Process engineers who run load locks, fore-lines, vacuum dryers and degassers need to know the pressure in the rough range. They often have gas mixtures that upset gauges whose reading depends on the gas. They need a small absolute pressure transmitter that clamps to a standard port and sends its reading down a cable to a display or controller.

The gauge sits there for years, is vented many times a day and now and then sees purge gas. Its process side is rinsed with alcohol and must drain with the port below. Nothing inside may be able to leak into the vacuum. The user resets the zero in place without opening the housing. The maker must be able to open the gauge and renew its process seal.

It is a mid-priced instrument: cost matters, but after a reading that can be trusted. Processes and suppliers are open.

| Need | Target or limit |
|---|---|
| Range | 1 to 200 mbar absolute, reading independent of the gas |
| Port | DN 16 ISO-KF (ISO 2861): flange 30 mm, recess 17.2 mm |
| Room for the hinged clamp | neck at most 20 mm across, up to 15 mm above the port face |
| Purge pressure | 5 bar absolute |
| Gas passage | at least 8 mm open |
| Dead volume | at most 4.5 cm³ |
| Height above port face, cable's bend included | at most 95 mm |
| Width, cable apart | within a 65 mm circle on the port axis |
| Mass without cable | at most 400 g |
| Signal | 4 to 20 mA on two wires, 24 V DC supply |
| Pull along the cable | 25 N |
| Surroundings | 5 to 50 °C, IP44 |
| Volume | 2,000 a year |

## Design

**What the brief asks of the structure**

Three loads matter. Under vacuum, air presses the sensing element towards the port. At 5 bar absolute, the gas pushes it away with a difference of 4 bar. The cable can be tugged with 25 N, high above a narrow neck. The signal is fine as well: 16 mA over 200 mbar is 0.08 mA per millibar.

**1. Reading pressure and not gas**

A heat-loss gauge is cheap, but its reading changes with the gas. A silicon chip behind a steel diaphragm reads true pressure, but has oil behind thin metal that could leak into the vacuum. I take a stock alumina capacitive cell, 32.4 mm across and 5.2 mm thick, sealed at a reference vacuum. It is rated to 200 mbar with 6 bar overload. Its diaphragm faces the gas directly.

**2. A 32 mm cell on a 30 mm flange**

The cell cannot go inside the neck, so the base widens above the clamp. The neck is 15.5 mm across and stays straight to about 16.7 mm above the port face, where the fillet under the body begins. A 10 mm bore leaves 2.75 mm of wall. A 25 N tug at 75 mm height puts 25 × 68.5 = 1,710 Nmm on the foot of the neck. With a section modulus of 302 mm³ that is about 6 MPa.

Above the bore, a funnel opens to 25 mm and slopes back at 18°, so rinsing alcohol drains. Recess, bore, funnel and chamber add up to 0.58 + 1.49 + 0.64 + 1.15 = 3.9 cm³.

**3. Squeezing the seal without straining the cell**

A threaded ring would twist against the ceramic as it is tightened. Instead, three M3 screws pull a brass clamp ring down onto the end of the base. An alumina decoupling ring, 14 mm long, fills the space between clamp ring and cell. Metal stops on metal, and the cell is left 1.5 mm above the O-ring's floor. The 2 mm cord is squeezed by 25% and fills 286/393 = 73% of its groove.

The O-ring is also the spring that holds the cell up, with an estimated 210 N, still to be tested. Air pushes down with 0.101 × 660 mm² = 67 N, so the cell stays seated while the ring keeps a third of its force. Rubber relaxes over the years, so this must be shown with aged rings before release.

Purge gas on the whole cell face gives 0.4 × 824 = 330 N, so about 540 N with the O-ring's force. The screws are unevenly spaced and the worst takes 40%, or 213 N. If the ring pries on its outer edge, the lever ratio of 2.7 makes that 580 N. Tightening to 0.6 Nm gives about 0.6/(0.2 × 0.003) = 1,000 N.

A separate support ring stops the O-ring from being drawn inwards. Cut in one with the base, it would make a groove 2.8 mm wide at the bottom of a 20.7 mm pocket. As its own piece it leaves an open floor that can be turned smooth. It stands 0.3 mm clear of the cell. Alcohol clings in that gap and has to evaporate; the drying time is still to be measured.

**4. Keeping picofarads off the wires**

A 23 mm sensor board lies on the cell's back and is soldered to its pins. It turns capacitance into digits there, and a five-wire lead carries them to the main board.

The main board lies flat, 42.8 mm across, on two 12 mm spacers. Upright, it would need a bracket and a closed can as its screen. Flat, the clamp ring closes the screen below. Parts on the underside sit in a nickel silver shield, earthed through the board, spacers and clamp ring. The shield ends 0.5 mm above the clamp ring, so the ring screws' heads are sunk.

**5. A cap that snaps on, seals and cannot turn**

The cap carries no process pressure, so it is moulded acetal with 1.8 mm walls. Held by screws alone, it would need more parts and tapped holes. Three catches instead bite 0.4 mm into a groove in the base. An O-ring below them is squeezed by 20%. Three ribs at uneven angles enter keyways, so the cap fits one way only, its zero hole meets the trimmer, and a twist goes into steel. Two 6 × 1 mm slots below the seal let the maker prise it off, once the front screw is out.

That screw is there for a hot cap. Whole, the catches should hold about 195 N together when cool, but perhaps only 40 N at 60 °C on the largest moulding. A 25 N pull along the cable acts 39.5 mm above the rim and tips the cap, which can load the front catch with 25 × 39.5/45.5 = 22 N. A third of 40 N is only 13 N, so on catches alone a hot cap could come off. An M3 screw with an O-ring under its head therefore goes through the front catch into the base. On 3 × 2.1 mm of acetal, 22 N is about 3.5 MPa, against a yield of roughly 40 MPa at 60 °C. The catch rests in its groove beside the screw, so tightening hardly bends the wall. Before release, the cap must hold a 25 N pull while hot.

**6. The cable within 95 mm**

From the top of the 84.6 mm body, a 4.5 mm boot would leave about 6 mm for a 5.8 mm cable to turn. The cable therefore leaves sideways at 75 mm. A rubber boot seals it. Inside, a steel bar squeezes the jacket to 4.8 mm against a rib under the roof, so that the cap takes the pull and not the plug.

**7. Zero from outside**

The trimmer's screw faces a 2.6 mm hole in the cap. A rubber plug closes it, with a tab for a fingernail.

**Making, at 2,000 a year**

- Base: stainless 303, turned from bar in two chuckings, keyways milled, screw holes tapped, passivated. The O-ring seat and the clamp ring's seat share one chucking, because their distance sets the squeeze.
- Support ring: stainless 304, turned from tube, tumbled, passivated.
- Decoupling ring: alumina, pressed, fired and ground parallel.
- Clamp ring: brass, turned, then milled and tapped.
- Shield and cable clamp: laser cut, each from one thickness; the shield is then rolled.
- Cap: injection moulded, with slides for the side holes. The catches are shallow enough to strip off the core.
- Boot and plug: compression-moulded NBR with small undercuts.
- Boards: FR4, machine placed.
- Bought: cell, both O-rings, spacers, washers, screws and cable.

**Assembly**

1. Solder the sensor board to the cell, on heat paste, and plug in its lead. Solder the shield to the main board.
2. Fit the greased cap seal on the base. Lay in support ring, O-ring, cell and decoupling ring.
3. Pass the lead through the clamp ring and tighten its screws in turn, with thread lock. Leak-test.
4. Add the spacers, secure the lead with silicone and plug it in. Screw down the main board and calibrate.
5. Snap the boot into the cap, thread the cable, fit its plug, draw it back and clamp it.
6. Plug in the cable, line up the ribs and snap on the cap. Drive the front screw. Set zero and fit the plug.

**Check against the brief**

| Target | Verdict |
|---|---|
| 1 to 200 mbar, any gas | to be tested; the cell's range covers it |
| Years of daily venting | to be tested; each venting takes the cell to five times its range, and its zero must come back |
| DN 16 ISO-KF | met: 30 mm flange, 17.2 × 2.5 mm recess |
| Clamp room | met: 15.5 mm neck up to 16.7 mm |
| 5 bar absolute | to be tested; cell rated 6 bar, screws hold by the sums above; the port needs a clamp and an outer-supported centring ring rated for it, which the buyer must confirm |
| Passage 8 mm | met: 10 mm |
| Dead volume 4.5 cm³ | met: 3.9 cm³ |
| Height 95 mm | met: 84.6 mm; cable leaves at 75 mm |
| 65 mm circle | met: 55 mm, over the boot |
| Mass 400 g | met: about 350 g, of which the base is 25 cm³ × 8 = 200 g |
| 4 to 20 mA, two wires | to be tested; the electronics must live on under 4 mA |
| Cable pull 25 N | to be tested for slip, and for the cap's hold while hot; the front screw holds by the sum above |
| 5 to 50 °C, IP44 | to be tested; every opening has a squeezed seal |
| Mid-priced, at 2,000 a year | not costed; parts and labour must be priced before release |

Weak spots, which stay open:

- **Corrosion.** Stainless 303 turns well, but wet halogens attack it. If the buyer's gases hold any, base and support ring must change to a nickel alloy such as C-276, as 316L is attacked too.
- **Open bore.** Nothing shields the diaphragm, so nothing may be pushed up the port. The buyer must say whether that will do, or a baffle is needed.
- **Thin metal.** Only 1 mm stands between each ring screw's thread and the cell pocket. Trial bases must show that tapping doesn't bulge it.

design.py (build123d, millimetres) builds the pieces and their assembly, and ends with product, the parts list, where each made piece names the folder of its shop programs. Its other words: joins: how the copies of a body hold; after: joints that move first; cables: drawn only; order: each copy with the way it comes from, and how far; stands: false if it is held, hung or bolted down; mounted: what a wall, door or bench holds; along: threaded on before the wire is fixed; yearly: how many are made in a year; spec: the ratings, loads, sizes and flows of such a product; harnesses: wires and cables with their ends, holds and runs, cut to length.

FILE: design.py
"""Capacitive vacuum transmitter: 1 to 200 mbar absolute, 4 to 20 mA on two wires, DN 16 ISO-KF."""
from math import cos, radians, sin, tan

from build123d import *


# Flange: DN 16 ISO-KF to ISO 2861
KF_D, KF_RIM, KF_TAPER = 30, 3, 15
KF_RECESS_D, KF_RECESS = 17.2, 2.5

# Base
NECK_D, NECK_FILLET, BORE_D = 15.5, 2, 10
BAND_D, BAND_Z, BAND_H = 48, 24, 11.5
UNDERSIDE = 20  # degrees of the cone between neck and band
EDGE = 0.2  # broken edges
RIM_Z = BAND_Z + BAND_H
NECK_FROM = KF_RIM + (KF_D - NECK_D) / 2 * tan(radians(KF_TAPER))
NECK_TO = BAND_Z - (BAND_D - NECK_D) / 2 * tan(radians(UNDERSIDE))
SPIGOT_D, BASE_H = 43.9, 45.5
LEAD_IN_D, LEAD_IN = 42.7, 2.8  # 12 degrees, for the cap's catches and its seal
SEAL_GROOVE_D, SEAL_Z, GROOVE_W, CAP_RING = 42.3, 38, 2, (42, 1.5)  # the ring's bore and cord; it is greased
SNAP_GROOVE_D, SNAP_Z, SNAP_FLAT = 42.9, 41.8, 0.4  # SNAP_Z: the edge that the catches hook under
HOOK, RAMP = 45, 25  # degrees to the axis of the upper and lower flanks of groove and catch
KEY_ANGLES, KEYWAY_W, KEYWAY = (60, 200, 300), 2, 5  # uneven, so that the cap goes on one way only

# Measuring cell: a stock unit, sealed and tested by its maker, with its own insulated overload stop.
# Its O-ring is also its spring: about 210 N hold it up against the decoupling ring, where the air pushes it down with 67.
CELL_D, CELL_T = 32.4, 5.2
PIN_D, PIN_L, PIN_PITCH, PIN_Y = 0.7, 2.2, 2.54, -7.5  # measuring, reference and common electrode
DECOUPLER_T, RING_BORE_D = 14, 25  # bears on the cell's solid rim, over the O-ring
POCKET_D = 32.6
GLAND_D, GLAND_H, CORD = 27, 1.5, 2  # the process O-ring is squeezed by 25% when the clamp ring lies on the base
SUPPORT_T, SUPPORT_SEAT_D, SUPPORT_SEAT = 2, 27.1, 0.8  # carries the O-ring under vacuum, 0.3 clear of the cell
FUNNEL_Z = 21.5  # drains the chamber; dead volume 3.9 cm3
DECOUPLER_Z = BASE_H - DECOUPLER_T
CELL_Z = DECOUPLER_Z - CELL_T
GLAND_Z = CELL_Z - GLAND_H
SUPPORT_Z = GLAND_Z - SUPPORT_SEAT

# Clamp ring
CLAMP_D, CLAMP_T, CLAMP_BORE_D = 42.8, 7, 14  # it also screens the sensor board from the main board
SCREW_D, SCREW_PITCH, SCREW_HOLE_D, SCREW_HEAD_D, SCREW_HEAD_H = 3, 0.5, 3.2, 5.6, 2.4  # M3
BOLT_R, BOLT_TURN, BOLT_L = 18.8, 50, 8  # one 50 degrees on from each keyway, so the ring too fits one way only; 0.6 Nm
BOLT_TAPPED, BOLT_DRILLED = 6, 7.5
RECESS_W, RECESS = 6.6, 3  # for the heads
NOTCH_D = 4  # ring and board stay clear of the cap's keys

# Electronics
SENSOR_BOARD_D, SENSOR_BOARD_T, PIN_HOLE_D = 23, 0.8, 1
SCREW_L = 6
WASHER_D, WASHER_B, WASHER_T = 6.2, 1.3, 0.8  # DIN 127 B
SPACER_L, SPACER_AF, SPACER_THREAD = 12, 5.5, 6
SPACER_R, SPACER_ANGLE = 15.75, 135
BOARD_D, BOARD_T = 42.8, 1.6
SHIELD_D, SHIELD_T, SHIELD_H, SHIELD_SEAM = 39.5, 0.3, 11.5, 0.5
TAB_W, TAB_H, TAB_HOLE_D, TABS, TAB_ANGLE = 1, 2.6, 1.4, 3, 30
TAB_R = (SHIELD_D - SHIELD_T) / 2
SPACER_Z = BASE_H + CLAMP_T
BOARD_Z = SPACER_Z + SPACER_L

# Cap; heights from its rim
CAP_D, CAP_H, ROOF_PITCH, CAP_FILLET, DRAFT = 48.4, 48.8, 10, 1.2, 1
WALL, RIB_DRAFT = 1.8, 0.6
RIB_D, RIB_Y, RIB_H = 4.8, -22.4, 47.8
RIDGE_D, RIDGE_L, RIDGE_PROUD = 1.4, 44, 0.25
CATCH_D, CATCH_ANGLES, CATCH_ARC = 43.1, (30, 150, 270), 24
PRY_W, PRY_H = 6, 1  # a screwdriver's slot under each rear catch
FLARE_D, FLARE = 45.7, 1.4  # leads the mouth over its O-ring
KEY_W, KEY_R, KEY_H = 1.4, 20.6, 5.3  # ribs that pass a twist into the base, and turn the zero hole to the trimmer
KEY_TIP_W, KEY_TIP = 0.6, 1
ENTRY_Y, ENTRY_H, ENTRY_D, ENTRY_SEAT_D, ENTRY_WALL = 22.4, 39.5, 9, 12.5, 1.5  # hole and flat seat of the boot
ZERO_H = 39.2
ZERO_HOLE_D = 2.6  # in line with the zero trimmer's side screw
ZERO_X = CAP_D / 2 - ZERO_H * tan(radians(DRAFT))
ENTRY = Location((0, ENTRY_Y, ENTRY_H), (DRAFT - 90, 0, 90))
ZERO = Location((ZERO_X, 0, ZERO_H), (0, 90 - DRAFT, 0))
FRONT_Y, FRONT_H, FRONT_SEAT_D = 24.4, 6.7, 7  # flat seat of the front screw, which holds a hot cap against the cable's pull
FRONT_TAPPED, FRONT_DRILLED = 3.8, 4.5  # in the base, behind the front catch; stops short of the cell pocket
FRONT = Location((0, -FRONT_Y, FRONT_H), (90, 0, 0))

# Zero plug
PLUG_D, PLUG_PROUD = 4.2, 1
PLUG_TAB = 6  # the head runs on to the rear, where the wall falls away and a nail gets under it
PLUG_STEM_D, PLUG_BEAD_D, PLUG_HOLLOW_D, PLUG_NOSE = 2.8, 3.1, 1.3, 1.2  # hollow, so that the bead gives

# Cable and its entry: the boot seals, the clamp takes pull and twist
CABLE_D, BOOT_D, BOOT_PROUD = 5.8, 11.5, 4.5
BOOT_NECK_D, BOOT_BORE_D, BOOT_BARB_D, BOOT_BARB = 9.4, 5.4, 11, 2  # the neck is squeezed by 20% between hole and jacket
GRIP_Y, GRIP_GAP, SADDLE_T, JACKET_Y = 14.5, 4.8, 1.2, 9.5  # the jacket is squeezed to GRIP_GAP and ends at JACKET_Y
BAR_W, BAR_T = 6.4, 1.5
BOSS_X, BOSS_D, PILOT_D, PILOT = 5.8, 5.4, 2.3, 8.7
TAPPING_D, TAPPING_L = 2.9, 9.5
BOSS_H = ENTRY_H - GRIP_GAP / 2

UP = (Align.CENTER, Align.CENTER, Align.MIN)
DOWN = (Align.CENTER, Align.CENTER, Align.MAX)


def polar(radius, angle):
    return radius * cos(radians(angle)), radius * sin(radians(angle))


SPACERS = [polar(SPACER_R, SPACER_ANGLE + turn) for turn in (0, 180)]
BOLT_ANGLES = [angle + BOLT_TURN for angle in KEY_ANGLES]
BOLTS = [polar(BOLT_R, angle) for angle in BOLT_ANGLES]
TAB_ANGLES = [TAB_ANGLE + k * 360 / TABS for k in range(TABS)]
TAB_HOLES = [polar(TAB_R, angle) for angle in TAB_ANGLES]
PINS = [(k * PIN_PITCH, PIN_Y) for k in (-1, 0, 1)]
BOSSES = [(side * BOSS_X, GRIP_Y) for side in (-1, 1)]


def snap_section(root_d, outer_d):
    """Corners of the snap groove or of a catch, from the top down, at their heights on the base."""
    root, outer = root_d / 2, outer_d / 2
    top = SNAP_Z - (SPIGOT_D / 2 - root) / tan(radians(HOOK))
    return [(outer, top + (outer - root) / tan(radians(HOOK))), (root, top), (root, top - SNAP_FLAT),
            (outer, top - SNAP_FLAT - (outer - root) / tan(radians(RAMP)))]


def make_base():
    with BuildPart() as base:
        with BuildSketch(Plane.XZ) as outside:
            Polygon((0, 0), (KF_D / 2, 0), (KF_D / 2, KF_RIM), (NECK_D / 2, NECK_FROM), (NECK_D / 2, NECK_TO),
                    (BAND_D / 2, BAND_Z), (BAND_D / 2, RIM_Z), (SPIGOT_D / 2, RIM_Z), (SPIGOT_D / 2, BASE_H - LEAD_IN),
                    (LEAD_IN_D / 2, BASE_H), (0, BASE_H), align=None)
            fillet(outside.vertices().group_by(Axis.X)[1], NECK_FILLET)
            Polygon(*snap_section(SNAP_GROOVE_D, SPIGOT_D), align=None, mode=Mode.SUBTRACT)
            with Locations((SEAL_GROOVE_D / 2, SEAL_Z)):
                Rectangle(GROOVE_W, GROOVE_W, align=(Align.MIN, Align.CENTER), mode=Mode.SUBTRACT)
        revolve()
        with BuildSketch(Plane.XZ):  # centring recess, bore, funnel, seats of support ring and O-ring, cell pocket
            Polygon((0, 0), (KF_RECESS_D / 2, 0), (KF_RECESS_D / 2, KF_RECESS), (BORE_D / 2, KF_RECESS),
                    (BORE_D / 2, FUNNEL_Z), (RING_BORE_D / 2, SUPPORT_Z), (SUPPORT_SEAT_D / 2, SUPPORT_Z),
                    (SUPPORT_SEAT_D / 2, GLAND_Z), (POCKET_D / 2, GLAND_Z), (POCKET_D / 2, BASE_H), (0, BASE_H), align=None)
        revolve(mode=Mode.SUBTRACT)
        broken = [(KF_D, 0), (KF_RECESS_D, 0), (BORE_D, KF_RECESS), (BAND_D, RIM_Z), (POCKET_D, BASE_H),
                  (SPIGOT_D, SEAL_Z - GROOVE_W / 2), (SPIGOT_D, SEAL_Z + GROOVE_W / 2)]
        circles = base.edges().filter_by(GeomType.CIRCLE)
        chamfer([e for e in circles if (round(2 * e.radius, 2), round(e.arc_center.Z, 2)) in broken], EDGE)
        with BuildSketch(Plane.XY.offset(BASE_H)):
            for angle in KEY_ANGLES:
                SlotCenterPoint(polar(SPIGOT_D / 2, angle), polar(KEY_R, angle), KEYWAY_W)
        extrude(amount=-KEYWAY, mode=Mode.SUBTRACT)
        with Locations((0, 0, BASE_H)), Locations(*BOLTS):
            CounterBoreHole((SCREW_D - SCREW_PITCH) / 2, SCREW_D / 2, BOLT_TAPPED, BOLT_DRILLED)
        with Locations(Location((0, -SPIGOT_D / 2, RIM_Z + FRONT_H), (90, 0, 0))):  # for the cap's front screw
            CounterBoreHole((SCREW_D - SCREW_PITCH) / 2, SCREW_D / 2, FRONT_TAPPED, FRONT_DRILLED)
    return base.part


def flat_ring(outer, inner, thickness):
    with BuildPart() as ring:
        Cylinder(outer / 2, thickness, align=UP)
        Hole(inner / 2)
    return ring.part


def make_support_ring():
    with BuildPart() as ring:  # a piece of its own, so that the O-ring's seat can be turned
        Cylinder(GLAND_D / 2, SUPPORT_T, align=UP)
        chamfer(ring.edges().sort_by(Axis.Z)[0], EDGE)  # clears the corner of its seat
        Hole(RING_BORE_D / 2)
    return ring.part


def make_measuring_cell():
    with BuildPart() as cell:  # diaphragm down
        Cylinder(CELL_D / 2, CELL_T, align=UP)
        chamfer(cell.edges().filter_by(GeomType.CIRCLE), EDGE)
        with Locations((0, 0, CELL_T)), Locations(*PINS):
            Cylinder(PIN_D / 2, PIN_L, align=UP)
    return cell.part


def make_sensor_board():
    with BuildPart() as board:
        Cylinder(SENSOR_BOARD_D / 2, SENSOR_BOARD_T, align=UP)
        with Locations(*PINS):
            Hole(PIN_HOLE_D / 2)
    return board.part


def make_decoupling_ring():
    return flat_ring(CELL_D, RING_BORE_D, DECOUPLER_T)


def make_clamp_ring():
    with BuildPart() as ring:
        add(flat_ring(CLAMP_D, CLAMP_BORE_D, CLAMP_T))
        with BuildSketch(Plane.XY.offset(CLAMP_T)):
            for angle in BOLT_ANGLES:
                SlotCenterPoint(polar(CLAMP_D / 2, angle), polar(BOLT_R, angle), RECESS_W)
        extrude(amount=-RECESS, mode=Mode.SUBTRACT)
        with Locations(*BOLTS):
            Hole(SCREW_HOLE_D / 2)
        with Locations(*SPACERS), Locations(Pos(Z=CLAMP_T), Rot(X=180)):  # no burr stands on either face
            CounterSinkHole(SCREW_D / 2, SCREW_D / 2 + EDGE, counter_sink_angle=90)
        with Locations(*[polar(CLAMP_D / 2, angle) for angle in KEY_ANGLES]):
            Hole(NOTCH_D / 2)
    return ring.part


def make_circuit_board():
    with BuildPart() as board:
        Cylinder(BOARD_D / 2, BOARD_T, align=UP)
        with Locations(*[polar(BOARD_D / 2, angle) for angle in KEY_ANGLES]):
            Hole(NOTCH_D / 2)
        with Locations(*SPACERS):
            Hole(SCREW_HOLE_D / 2)
        with Locations(*TAB_HOLES):
            Hole(TAB_HOLE_D / 2)
    return board.part


def make_shield():
    with BuildPart() as shield:
        Cylinder(SHIELD_D / 2, SHIELD_H, align=DOWN)
        with BuildSketch():  # solder tabs
            with PolarLocations(TAB_R, TABS, TAB_ANGLE):
                Rectangle(TAB_W, TAB_W)
            Circle(SHIELD_D / 2, mode=Mode.INTERSECT)
        extrude(amount=TAB_H)
        Hole(SHIELD_D / 2 - SHIELD_T)
        with Locations((0, TAB_R)):
            Box(SHIELD_SEAM, 2 * SHIELD_T, SHIELD_H, align=DOWN, mode=Mode.SUBTRACT)
    return shield.part


def gabled(diameter, height, radius):
    """A drafted round under a gable roof, with its eaves rounded."""
    fall = diameter * tan(radians(ROOF_PITCH))
    with BuildPart() as body:
        Cone(diameter / 2, diameter / 2 - 2 * height * tan(radians(DRAFT)), 2 * height, rotation=(0, 0, 90), align=UP)
        with BuildSketch(Plane.XZ):
            Polygon((-diameter, 0), (diameter, 0), (diameter, height - fall), (0, height), (-diameter, height - fall), align=None)
        extrude(amount=diameter, both=True, mode=Mode.INTERSECT)
        fillet(body.edges().filter_by(GeomType.ELLIPSE), radius)
    return body.part


def cap_outside():
    with BuildPart() as outside:
        add(gabled(CAP_D, CAP_H, CAP_FILLET))
        with Locations((0, RIB_Y)):  # rib up the front
            Cone(RIB_D / 2, RIB_D / 2 - RIB_H * tan(radians(RIB_DRAFT)), RIB_H, align=UP)
        with BuildSketch(Plane.XZ):  # bead along the ridge
            with Locations((0, CAP_H + RIDGE_PROUD - RIDGE_D / 2)):
                Circle(RIDGE_D / 2)
        extrude(amount=RIDGE_L / 2, both=True)
        with Locations(FRONT):  # pad under the front screw's head, cut flat with its hole
            Cylinder(FRONT_SEAT_D / 2, 2 * WALL)
    return outside.part


def cap_key():
    spread = CAP_H * tan(radians(RIB_DRAFT))
    with BuildPart() as key:  # pointed at its foot
        for height, radius, width in ((0, KEY_R + KEY_TIP / 2, KEY_TIP_W), (KEY_TIP, KEY_R, KEY_W),
                                      (CAP_H, KEY_R - spread, KEY_W + 2 * spread)):
            with BuildSketch(Plane.XY.offset(KEY_H + height)), Locations((radius, 0)):
                Rectangle(CAP_D / 2 - radius, width, align=(Align.MIN, Align.CENTER))
        loft(ruled=True)
    return key.part


def cable_saddle():
    with BuildPart() as saddle:  # two bosses that hang from the roof, and the rib between them
        with BuildSketch(Plane.XY.offset(BOSS_H)), Locations(*BOSSES):
            Circle(BOSS_D / 2)
        with BuildSketch(Plane.XY.offset(BOSS_H + GRIP_GAP)), Locations((0, GRIP_Y)):
            Rectangle(2 * BOSS_X, SADDLE_T)
        extrude(amount=CAP_H - BOSS_H, taper=-RIB_DRAFT)
        with BuildSketch(Plane.XY.offset(BOSS_H)), Locations(*BOSSES):
            Circle(PILOT_D / 2)
        extrude(amount=PILOT, mode=Mode.SUBTRACT)
    return saddle.part


def cap_inside():
    bore = CAP_D / 2 - WALL
    with BuildPart() as inside:
        add(gabled(2 * bore, CAP_H - WALL, WALL / 2))
        with Locations(ENTRY * Pos(ENTRY_SEAT_D / 2 + ENTRY_WALL, 0, -ENTRY_WALL)):  # flat behind the cable entry, up to the roof
            Box(CAP_H, CAP_D, WALL, align=(Align.MAX, Align.CENTER, Align.MIN), mode=Mode.SUBTRACT)
        Cone(FLARE_D / 2, bore - EDGE, FLARE, align=UP)
        add([cable_saddle(), *[Rot(Z=angle) * cap_key() for angle in KEY_ANGLES]], mode=Mode.SUBTRACT)
        for angle in CATCH_ANGLES:
            with BuildSketch(Plane.XZ.rotated((0, 0, angle - CATCH_ARC / 2))), Locations((0, -RIM_Z)):
                Polygon(*snap_section(CATCH_D, 2 * bore), align=None)
            revolve(revolution_arc=CATCH_ARC, mode=Mode.SUBTRACT)
    return inside.part


def pry_slots():
    with BuildPart() as slots:
        with Locations(*[Rot(Z=angle) * Pos(CAP_D / 2, 0) for angle in CATCH_ANGLES[:2]]):
            Box(3 * WALL, PRY_W, PRY_H, align=UP)
    return slots.part


def entry_cut():
    with BuildPart() as cut:
        Cylinder(ENTRY_SEAT_D / 2, CAP_D / 2, align=UP)
        Cylinder(ENTRY_D / 2, ENTRY_WALL, align=DOWN)
    return ENTRY * cut.part


def zero_cut():
    with BuildPart() as cut:
        with Locations((0, 0, -2 * WALL)):
            Cylinder(ZERO_HOLE_D / 2, CAP_D / 2, align=UP)
    return ZERO * cut.part


def front_cut():
    with BuildPart() as cut:
        Cylinder(FRONT_SEAT_D / 2 + EDGE, CAP_D / 2, align=UP)
        Cylinder(SCREW_HOLE_D / 2, 2 * WALL, align=DOWN)
    return FRONT * cut.part


def make_cap():
    with BuildPart() as cap:
        add(cap_outside())
        add([cap_inside(), pry_slots(), entry_cut(), zero_cut(), front_cut()], mode=Mode.SUBTRACT)
    return cap.part


def make_zero_plug():
    with BuildPart() as plug:
        with BuildSketch():
            SlotCenterPoint((0, PLUG_TAB / 2), (0, 0), PLUG_D)
        extrude(amount=PLUG_PROUD)
        fillet(plug.edges().group_by(Axis.Z)[-1], 0.4)
        with BuildSketch(Plane.XZ):  # stem, and a bead that slopes both ways
            Polygon((PLUG_HOLLOW_D / 2, 0), (PLUG_HOLLOW_D / 2, -WALL - PLUG_NOSE), (ZERO_HOLE_D / 2 - EDGE / 2, -WALL - PLUG_NOSE),
                    (PLUG_BEAD_D / 2, -WALL - EDGE), (PLUG_STEM_D / 2, -WALL), (PLUG_STEM_D / 2, 0), align=None)
        revolve()
    return plug.part


def make_entry_boot():
    with BuildPart() as boot:
        Cylinder(BOOT_D / 2, BOOT_PROUD, align=UP)
        fillet(boot.edges().sort_by(Axis.Z)[-1], 0.7)
        Cylinder(BOOT_NECK_D / 2, ENTRY_WALL, align=DOWN)
        with Locations((0, 0, -ENTRY_WALL)):  # folds through the hole while the bore is empty
            Cone(ENTRY_D / 2 - 2 * EDGE, BOOT_BARB_D / 2, BOOT_BARB, align=DOWN)
        Hole(BOOT_BORE_D / 2)
        Cylinder(CABLE_D / 2, BOOT_PROUD, align=UP, mode=Mode.SUBTRACT)
    return boot.part


def make_cable_clamp():
    with BuildPart() as bar:
        with BuildSketch():
            SlotCenterToCenter(2 * BOSS_X, BAR_W)
        extrude(amount=BAR_T)
        with GridLocations(2 * BOSS_X, 0, 2, 1):
            Hole(SCREW_HOLE_D / 2)
    return bar.part


def make_o_ring(bore, cord):
    with BuildPart() as ring:
        Torus((bore + cord) / 2, cord / 2)
    return ring.part


def make_spacer():
    with BuildPart() as spacer:
        with BuildSketch():
            RegularPolygon(SPACER_AF / 2, 6, major_radius=False, rotation=30)
        extrude(amount=SPACER_L)
        Cylinder(SCREW_D / 2, SPACER_THREAD, align=DOWN)
        with Locations((0, 0, SPACER_L)):
            Hole(SCREW_D / 2, SPACER_THREAD)
    return spacer.part


def make_lock_washer():
    with BuildPart() as washer:  # pressed flat by its screw
        add(flat_ring(WASHER_D, WASHER_D - 2 * WASHER_B, WASHER_T))
        with Locations(Location((WASHER_D / 2, 0, WASHER_T / 2), (30, 0, 0))):  # slanting split
            Box(WASHER_D / 2, WASHER_B / 5, 4 * WASHER_T, mode=Mode.SUBTRACT)
    return washer.part


def make_screw(diameter, length):
    with BuildPart() as screw:  # pan head
        Cylinder(SCREW_HEAD_D / 2, SCREW_HEAD_H, align=UP)
        fillet(screw.edges().sort_by(Axis.Z)[-1], SCREW_HEAD_H / 2)
        Cylinder(diameter / 2, length, align=DOWN)
        with BuildSketch(Plane.XY.offset(SCREW_HEAD_H)):  # cross recess
            Rectangle(3, 0.7)
            Rectangle(0.7, 3)
        extrude(amount=-1.5, mode=Mode.SUBTRACT)
    return screw.part


if __name__ == "__main__":
    on_rim = Location((0, 0, RIM_Z))
    spacer, washer = make_spacer(), make_lock_washer()
    screw, ring_screw, clamp_screw = make_screw(SCREW_D, SCREW_L), make_screw(SCREW_D, BOLT_L), make_screw(TAPPING_D, TAPPING_L)
    assembly = Compound(children=[
        Location((0, 0, 0)) * make_base(),  # Base-1
        Location((0, 0, SUPPORT_Z)) * make_support_ring(),  # Support ring-1
        Location((0, 0, GLAND_Z + GLAND_H / 2)) * make_o_ring(GLAND_D, CORD),  # Process O-ring-1
        Location((0, 0, CELL_Z)) * make_measuring_cell(),  # Measuring cell-1
        Location((0, 0, DECOUPLER_Z)) * make_sensor_board(),  # Sensor board-1
        Location((0, 0, DECOUPLER_Z)) * make_decoupling_ring(),  # Decoupling ring-1
        Location((0, 0, BASE_H)) * make_clamp_ring(),  # Clamp ring-1
        *[Location((x, y, SPACER_Z - RECESS)) * ring_screw for x, y in BOLTS],  # Ring screw
        *[Location((x, y, SPACER_Z)) * spacer for x, y in SPACERS],  # Spacer
        Location((0, 0, BOARD_Z)) * make_circuit_board(),  # Circuit board-1
        Location((0, 0, BOARD_Z)) * make_shield(),  # Shield-1
        *[Location((x, y, BOARD_Z + BOARD_T)) * washer for x, y in SPACERS],  # Lock washer
        *[Location((x, y, BOARD_Z + BOARD_T + WASHER_T)) * screw for x, y in SPACERS],  # Screw
        Location((0, 0, SEAL_Z)) * make_o_ring(*CAP_RING),  # Cap O-ring-1
        on_rim * make_cap(),  # Cap-1
        on_rim * ENTRY * make_entry_boot(),  # Entry boot-1
        on_rim * Location((0, GRIP_Y, BOSS_H - BAR_T)) * make_cable_clamp(),  # Cable clamp-1
        *[on_rim * Location((x, y, BOSS_H - BAR_T), (180, 0, 0)) * clamp_screw for x, y in BOSSES],  # Clamp screw
        on_rim * FRONT * screw,  # Front screw-1
        on_rim * ZERO * make_zero_plug(),  # Zero plug-1
    ])

ABOVE, BELOW = [0, 0, 1], [0, 0, -1]
ENTRY_OUT, ZERO_OUT, FRONT_OUT = Plane(ENTRY).z_dir, Plane(ZERO).z_dir, Plane(FRONT).z_dir
GRIP_AT, JACKET_AT = ([0, y, RIM_Z + ENTRY_H] for y in (GRIP_Y, JACKET_Y))
CABLE_LIES = [[0, 30, 75], [2, 62, 64], [9, 100, 30], [35, 143, 5], [59, 159, 7], [84, 173, 10], [111, 184, 18]]
CABLE_END = [135, 192, 27]
LOOP = [("LOOP_P", "brown", 0.02), ("LOOP_N", "white", 0.02), ("EARTH", "green", 0)]  # the cable's screen ends with the earth core
SENSOR_LEAD = {"SDA": "blue", "SCL": "yellow", "+3V3": "red", "GND": "black", "TEMP": "white"}

product = {
    "name": "Capacitive vacuum transmitter, 1 to 200 mbar, DN 16 ISO-KF",
    "yearly": 2000,
    "pieces": {
        "Base": {"folder": "base", "material": "stainless steel 303", "finish": "stainless steel"},
        "Support ring": {"folder": "support_ring", "material": "stainless steel 304", "finish": "stainless steel"},
        "Sensor board": {"folder": "sensor_board", "material": "FR4", "finish": "green plastic"},
        "Decoupling ring": {"folder": "decoupling_ring", "material": "ceramic Al2O3", "finish": "white ceramic"},
        "Clamp ring": {"folder": "clamp_ring", "material": "brass C360", "finish": "brass"},
        "Circuit board": {"folder": "circuit_board", "material": "FR4", "finish": "green plastic"},
        "Shield": {"folder": "shield", "material": "nickel silver", "finish": "nickel"},
        "Cap": {"folder": "cap", "material": "acetal (POM)", "finish": "#3b3d39 plastic"},
        "Zero plug": {"folder": "zero_plug", "material": "rubber NBR", "finish": "black rubber"},
        "Entry boot": {"folder": "entry_boot", "material": "rubber NBR", "finish": "black rubber"},
        "Cable clamp": {"folder": "cable_clamp", "material": "stainless steel 304", "finish": "stainless steel"},
        "Measuring cell": {"bought": f"ceramic capacitive pressure sensor element {CELL_D} x {CELL_T}, 0 to 200 mbar absolute, "
                                     "overload 6 bar, 60 to 80 pF, passive, three solder pins",
                           "material": "ceramic Al2O3", "finish": "white ceramic", "grams": 16},
        "Process O-ring": {"bought": f"ORING {GLAND_D}x{CORD}", "material": "rubber FKM"},
        "Cap O-ring": {"bought": "ORING %gx%g" % CAP_RING, "material": "rubber NBR"},
        "Spacer": {"bought": f"male-female hexagon standoff M3 x {SPACER_L} + 6, 5.5 across flats, brass", "material": "brass",
                   "finish": "brass", "grams": 2.7, "threads": [
            {"male": True, "d": SCREW_D, "pitch": SCREW_PITCH, "from": [0, 0, 0], "to": [0, 0, -SPACER_THREAD]},
            {"male": False, "d": SCREW_D, "pitch": SCREW_PITCH, "from": [0, 0, SPACER_L], "to": [0, 0, SPACER_L - SPACER_THREAD]}]},
        "Lock washer": {"bought": "spring lock washer M3, DIN 127 B, 3.1 x 6.2 x 0.8", "material": "zinc steel",
                        "finish": "zinc steel", "grams": 0.11},
        "Screw": {"bought": f"ISO7045 M{SCREW_D}x{SCREW_L}"},
        "Ring screw": {"bought": f"ISO7045 M{SCREW_D}x{BOLT_L}"},
        "Clamp screw": {"bought": f"TAPPING {TAPPING_D}x{TAPPING_L}"},
        "Front screw": {"bought": f"self-sealing pan-head screw M{SCREW_D} x {SCREW_L}, O-ring in a groove under the head, stainless steel",
                        "material": "stainless steel 304", "finish": "stainless steel", "grams": 0.7, "threads": [
            {"male": True, "d": SCREW_D, "pitch": SCREW_PITCH, "from": [0, 0, 0], "to": [0, 0, -SCREW_L]}]},
    },
    "joins": [
        ["Sensor board-1", "Measuring cell-1", "solder"],
        ["Shield-1", "Circuit board-1", "solder"],
        ["Cap-1", "Base-1", "snap"],
        ["Entry boot-1", "Cap-1", "snap"],
        ["Zero plug-1", "Cap-1", "snap"],
    ],
    "harnesses": [
        {"name": "Sensor lead", "after": "Spacer-1",  # a dab of silicone keeps its slack above the ring, away from the cell's pins
         "ends": {"cell": {"board": "Sensor board-1", "ref": "J3", "after": "Sensor board-1"},
                  "board": {"board": "Circuit board-1", "ref": "J2"}},
         "holds": {"dab": {"by": "glue", "on": "Clamp ring-1", "at": [0, CLAMP_BORE_D / 2 - 1.2, SPACER_Z - 2.5], "along": ABOVE}},
         "runs": [["cell", 11, "dab", 66, [6, 11, 56], [13, 4, 56], [7, -3, 56], [-6, 0, 55], [-12, -6, 55], [-6, -12, 54.5], "board"]],
         "wires": [[net, f"cell.{n}", f"board.{n}", f"AWG28 {colour}", 0.001] for n, (net, colour) in enumerate(SENSOR_LEAD.items(), 1)]},
        {"name": "Loop cable", "after": "Entry boot-1",
         "ends": {"board": {"board": "Circuit board-1", "ref": "J1", "after": "Screw-1", "fitted_in_place": True},
                  "jacket": {"on": "Cap-1", "by": "strip", "at": JACKET_AT, "along": [0, 1, 0]},
                  "free": {"by": "open", "at": CABLE_END, "out": Vector(CABLE_LIES[-1]) - Vector(CABLE_END)}},
         "holds": {"clamp": {"by": "Cable clamp-1", "at": GRIP_AT, "along": [0, 1, 0], "after": "Cable clamp-1"}},
         "runs": [["board", 90, [-13, 3, 78], [-17, -2, 74], [-11, -13, 72], [2, -17, 72], [10, -11, 75], [2, -4, 75], "jacket"],  # slack to plug in
                  ["jacket", GRIP_Y - JACKET_Y, "clamp", 294, *CABLE_LIES, "free"]],
         "wires": [[net, f"board.{n}", f"jacket.{n}", f"AWG24 {colour}", amps] for n, (net, colour, amps) in enumerate(LOOP, 1)],
         "cables": [{"kind": "3x0.22 screened cable black", "d": CABLE_D, "from": "jacket", "to": "free",
                     "cores": [[net, str(n), str(n), colour, amps] for n, (net, colour, amps) in enumerate(LOOP, 1)]}]},
    ],
    "order": [
        {"group": "cell", "steps": [
            {"put": ["Measuring cell-1"]},
            {"put": ["Sensor board-1"], "from": ABOVE, "travel": 10}]},  # flat on the cell's back, on a film of heat paste
        {"group": "electronics", "steps": [
            {"put": ["Circuit board-1"]},
            {"put": ["Shield-1"], "from": BELOW, "travel": 15}]},
        {"group": "cover", "steps": [
            {"put": ["Cap-1"]},
            {"put": ["Entry boot-1"], "from": ENTRY_OUT, "travel": 10},
            {"put": ["Cable clamp-1"], "from": BELOW, "travel": 45},  # the cable gets its plug outside the cap, and is then drawn back
            {"put": ["Clamp screw-1", "Clamp screw-2"], "from": BELOW, "travel": 50}]},
        {"put": ["Base-1"]},
        {"put": ["Cap O-ring-1"], "from": ABOVE, "travel": 15},
        {"put": ["Support ring-1"], "from": ABOVE, "travel": 30},
        {"put": ["Process O-ring-1"], "from": ABOVE, "travel": 30},
        {"put": ["@cell"], "from": ABOVE, "travel": 30},
        {"put": ["Decoupling ring-1"], "from": ABOVE, "travel": 25},
        {"put": ["Clamp ring-1"], "from": ABOVE, "travel": 20},
        {"put": ["Ring screw-1", "Ring screw-2", "Ring screw-3"], "from": ABOVE, "travel": 20},  # in turn, with thread lock
        {"put": ["Spacer-1", "Spacer-2"], "from": ABOVE, "travel": 20},  # with thread lock
        {"put": ["@electronics"], "from": ABOVE, "travel": 35},
        {"put": ["Lock washer-1", "Lock washer-2"], "from": ABOVE, "travel": 20},
        {"put": ["Screw-1", "Screw-2"], "from": ABOVE, "travel": 20},
        {"put": ["@cover"], "from": ABOVE, "travel": 50},
        {"put": ["Front screw-1"], "from": FRONT_OUT, "travel": 15},
        {"put": ["Zero plug-1"], "from": ZERO_OUT, "travel": 10},
    ],
    "stands": False, "mounted": ["Base-1"],  # clamped to its port in use
    "spec": {
        "mates": [["Base-1", "KF16 flange", [0, 0, 0], BELOW]],
        "vacuum": ["Base-1"], "wetted": ["Base-1", "Support ring-1", "Process O-ring-1", "Measuring cell-1"], "meets": ["air", "N2"],
        # Supply 12 to 30 V, with the watts of 30 V over range; pumped to 0.001 mbar to set the zero
        "mbar": 0.001, "bar": 6, "range_c": [0, 60], "bake_c": 70, "volts": 24, "watts": 0.7, "ip": 44, "grams": 350,
        # The passage from the flange to the diaphragm; it is a dead end, and only fills and empties
        "flows": [{"of": "air", "bar": 6, "in": [0, 0, KF_RECESS], "out": [0, 0, FUNNEL_Z + 1], "bore": BORE_D}],
        "loads": [{"in": "Base-1", "bar": 6}, {"on": "Cable clamp-1", "newtons": 30, "way": ENTRY_OUT, "at": GRIP_AT}],
    },
}
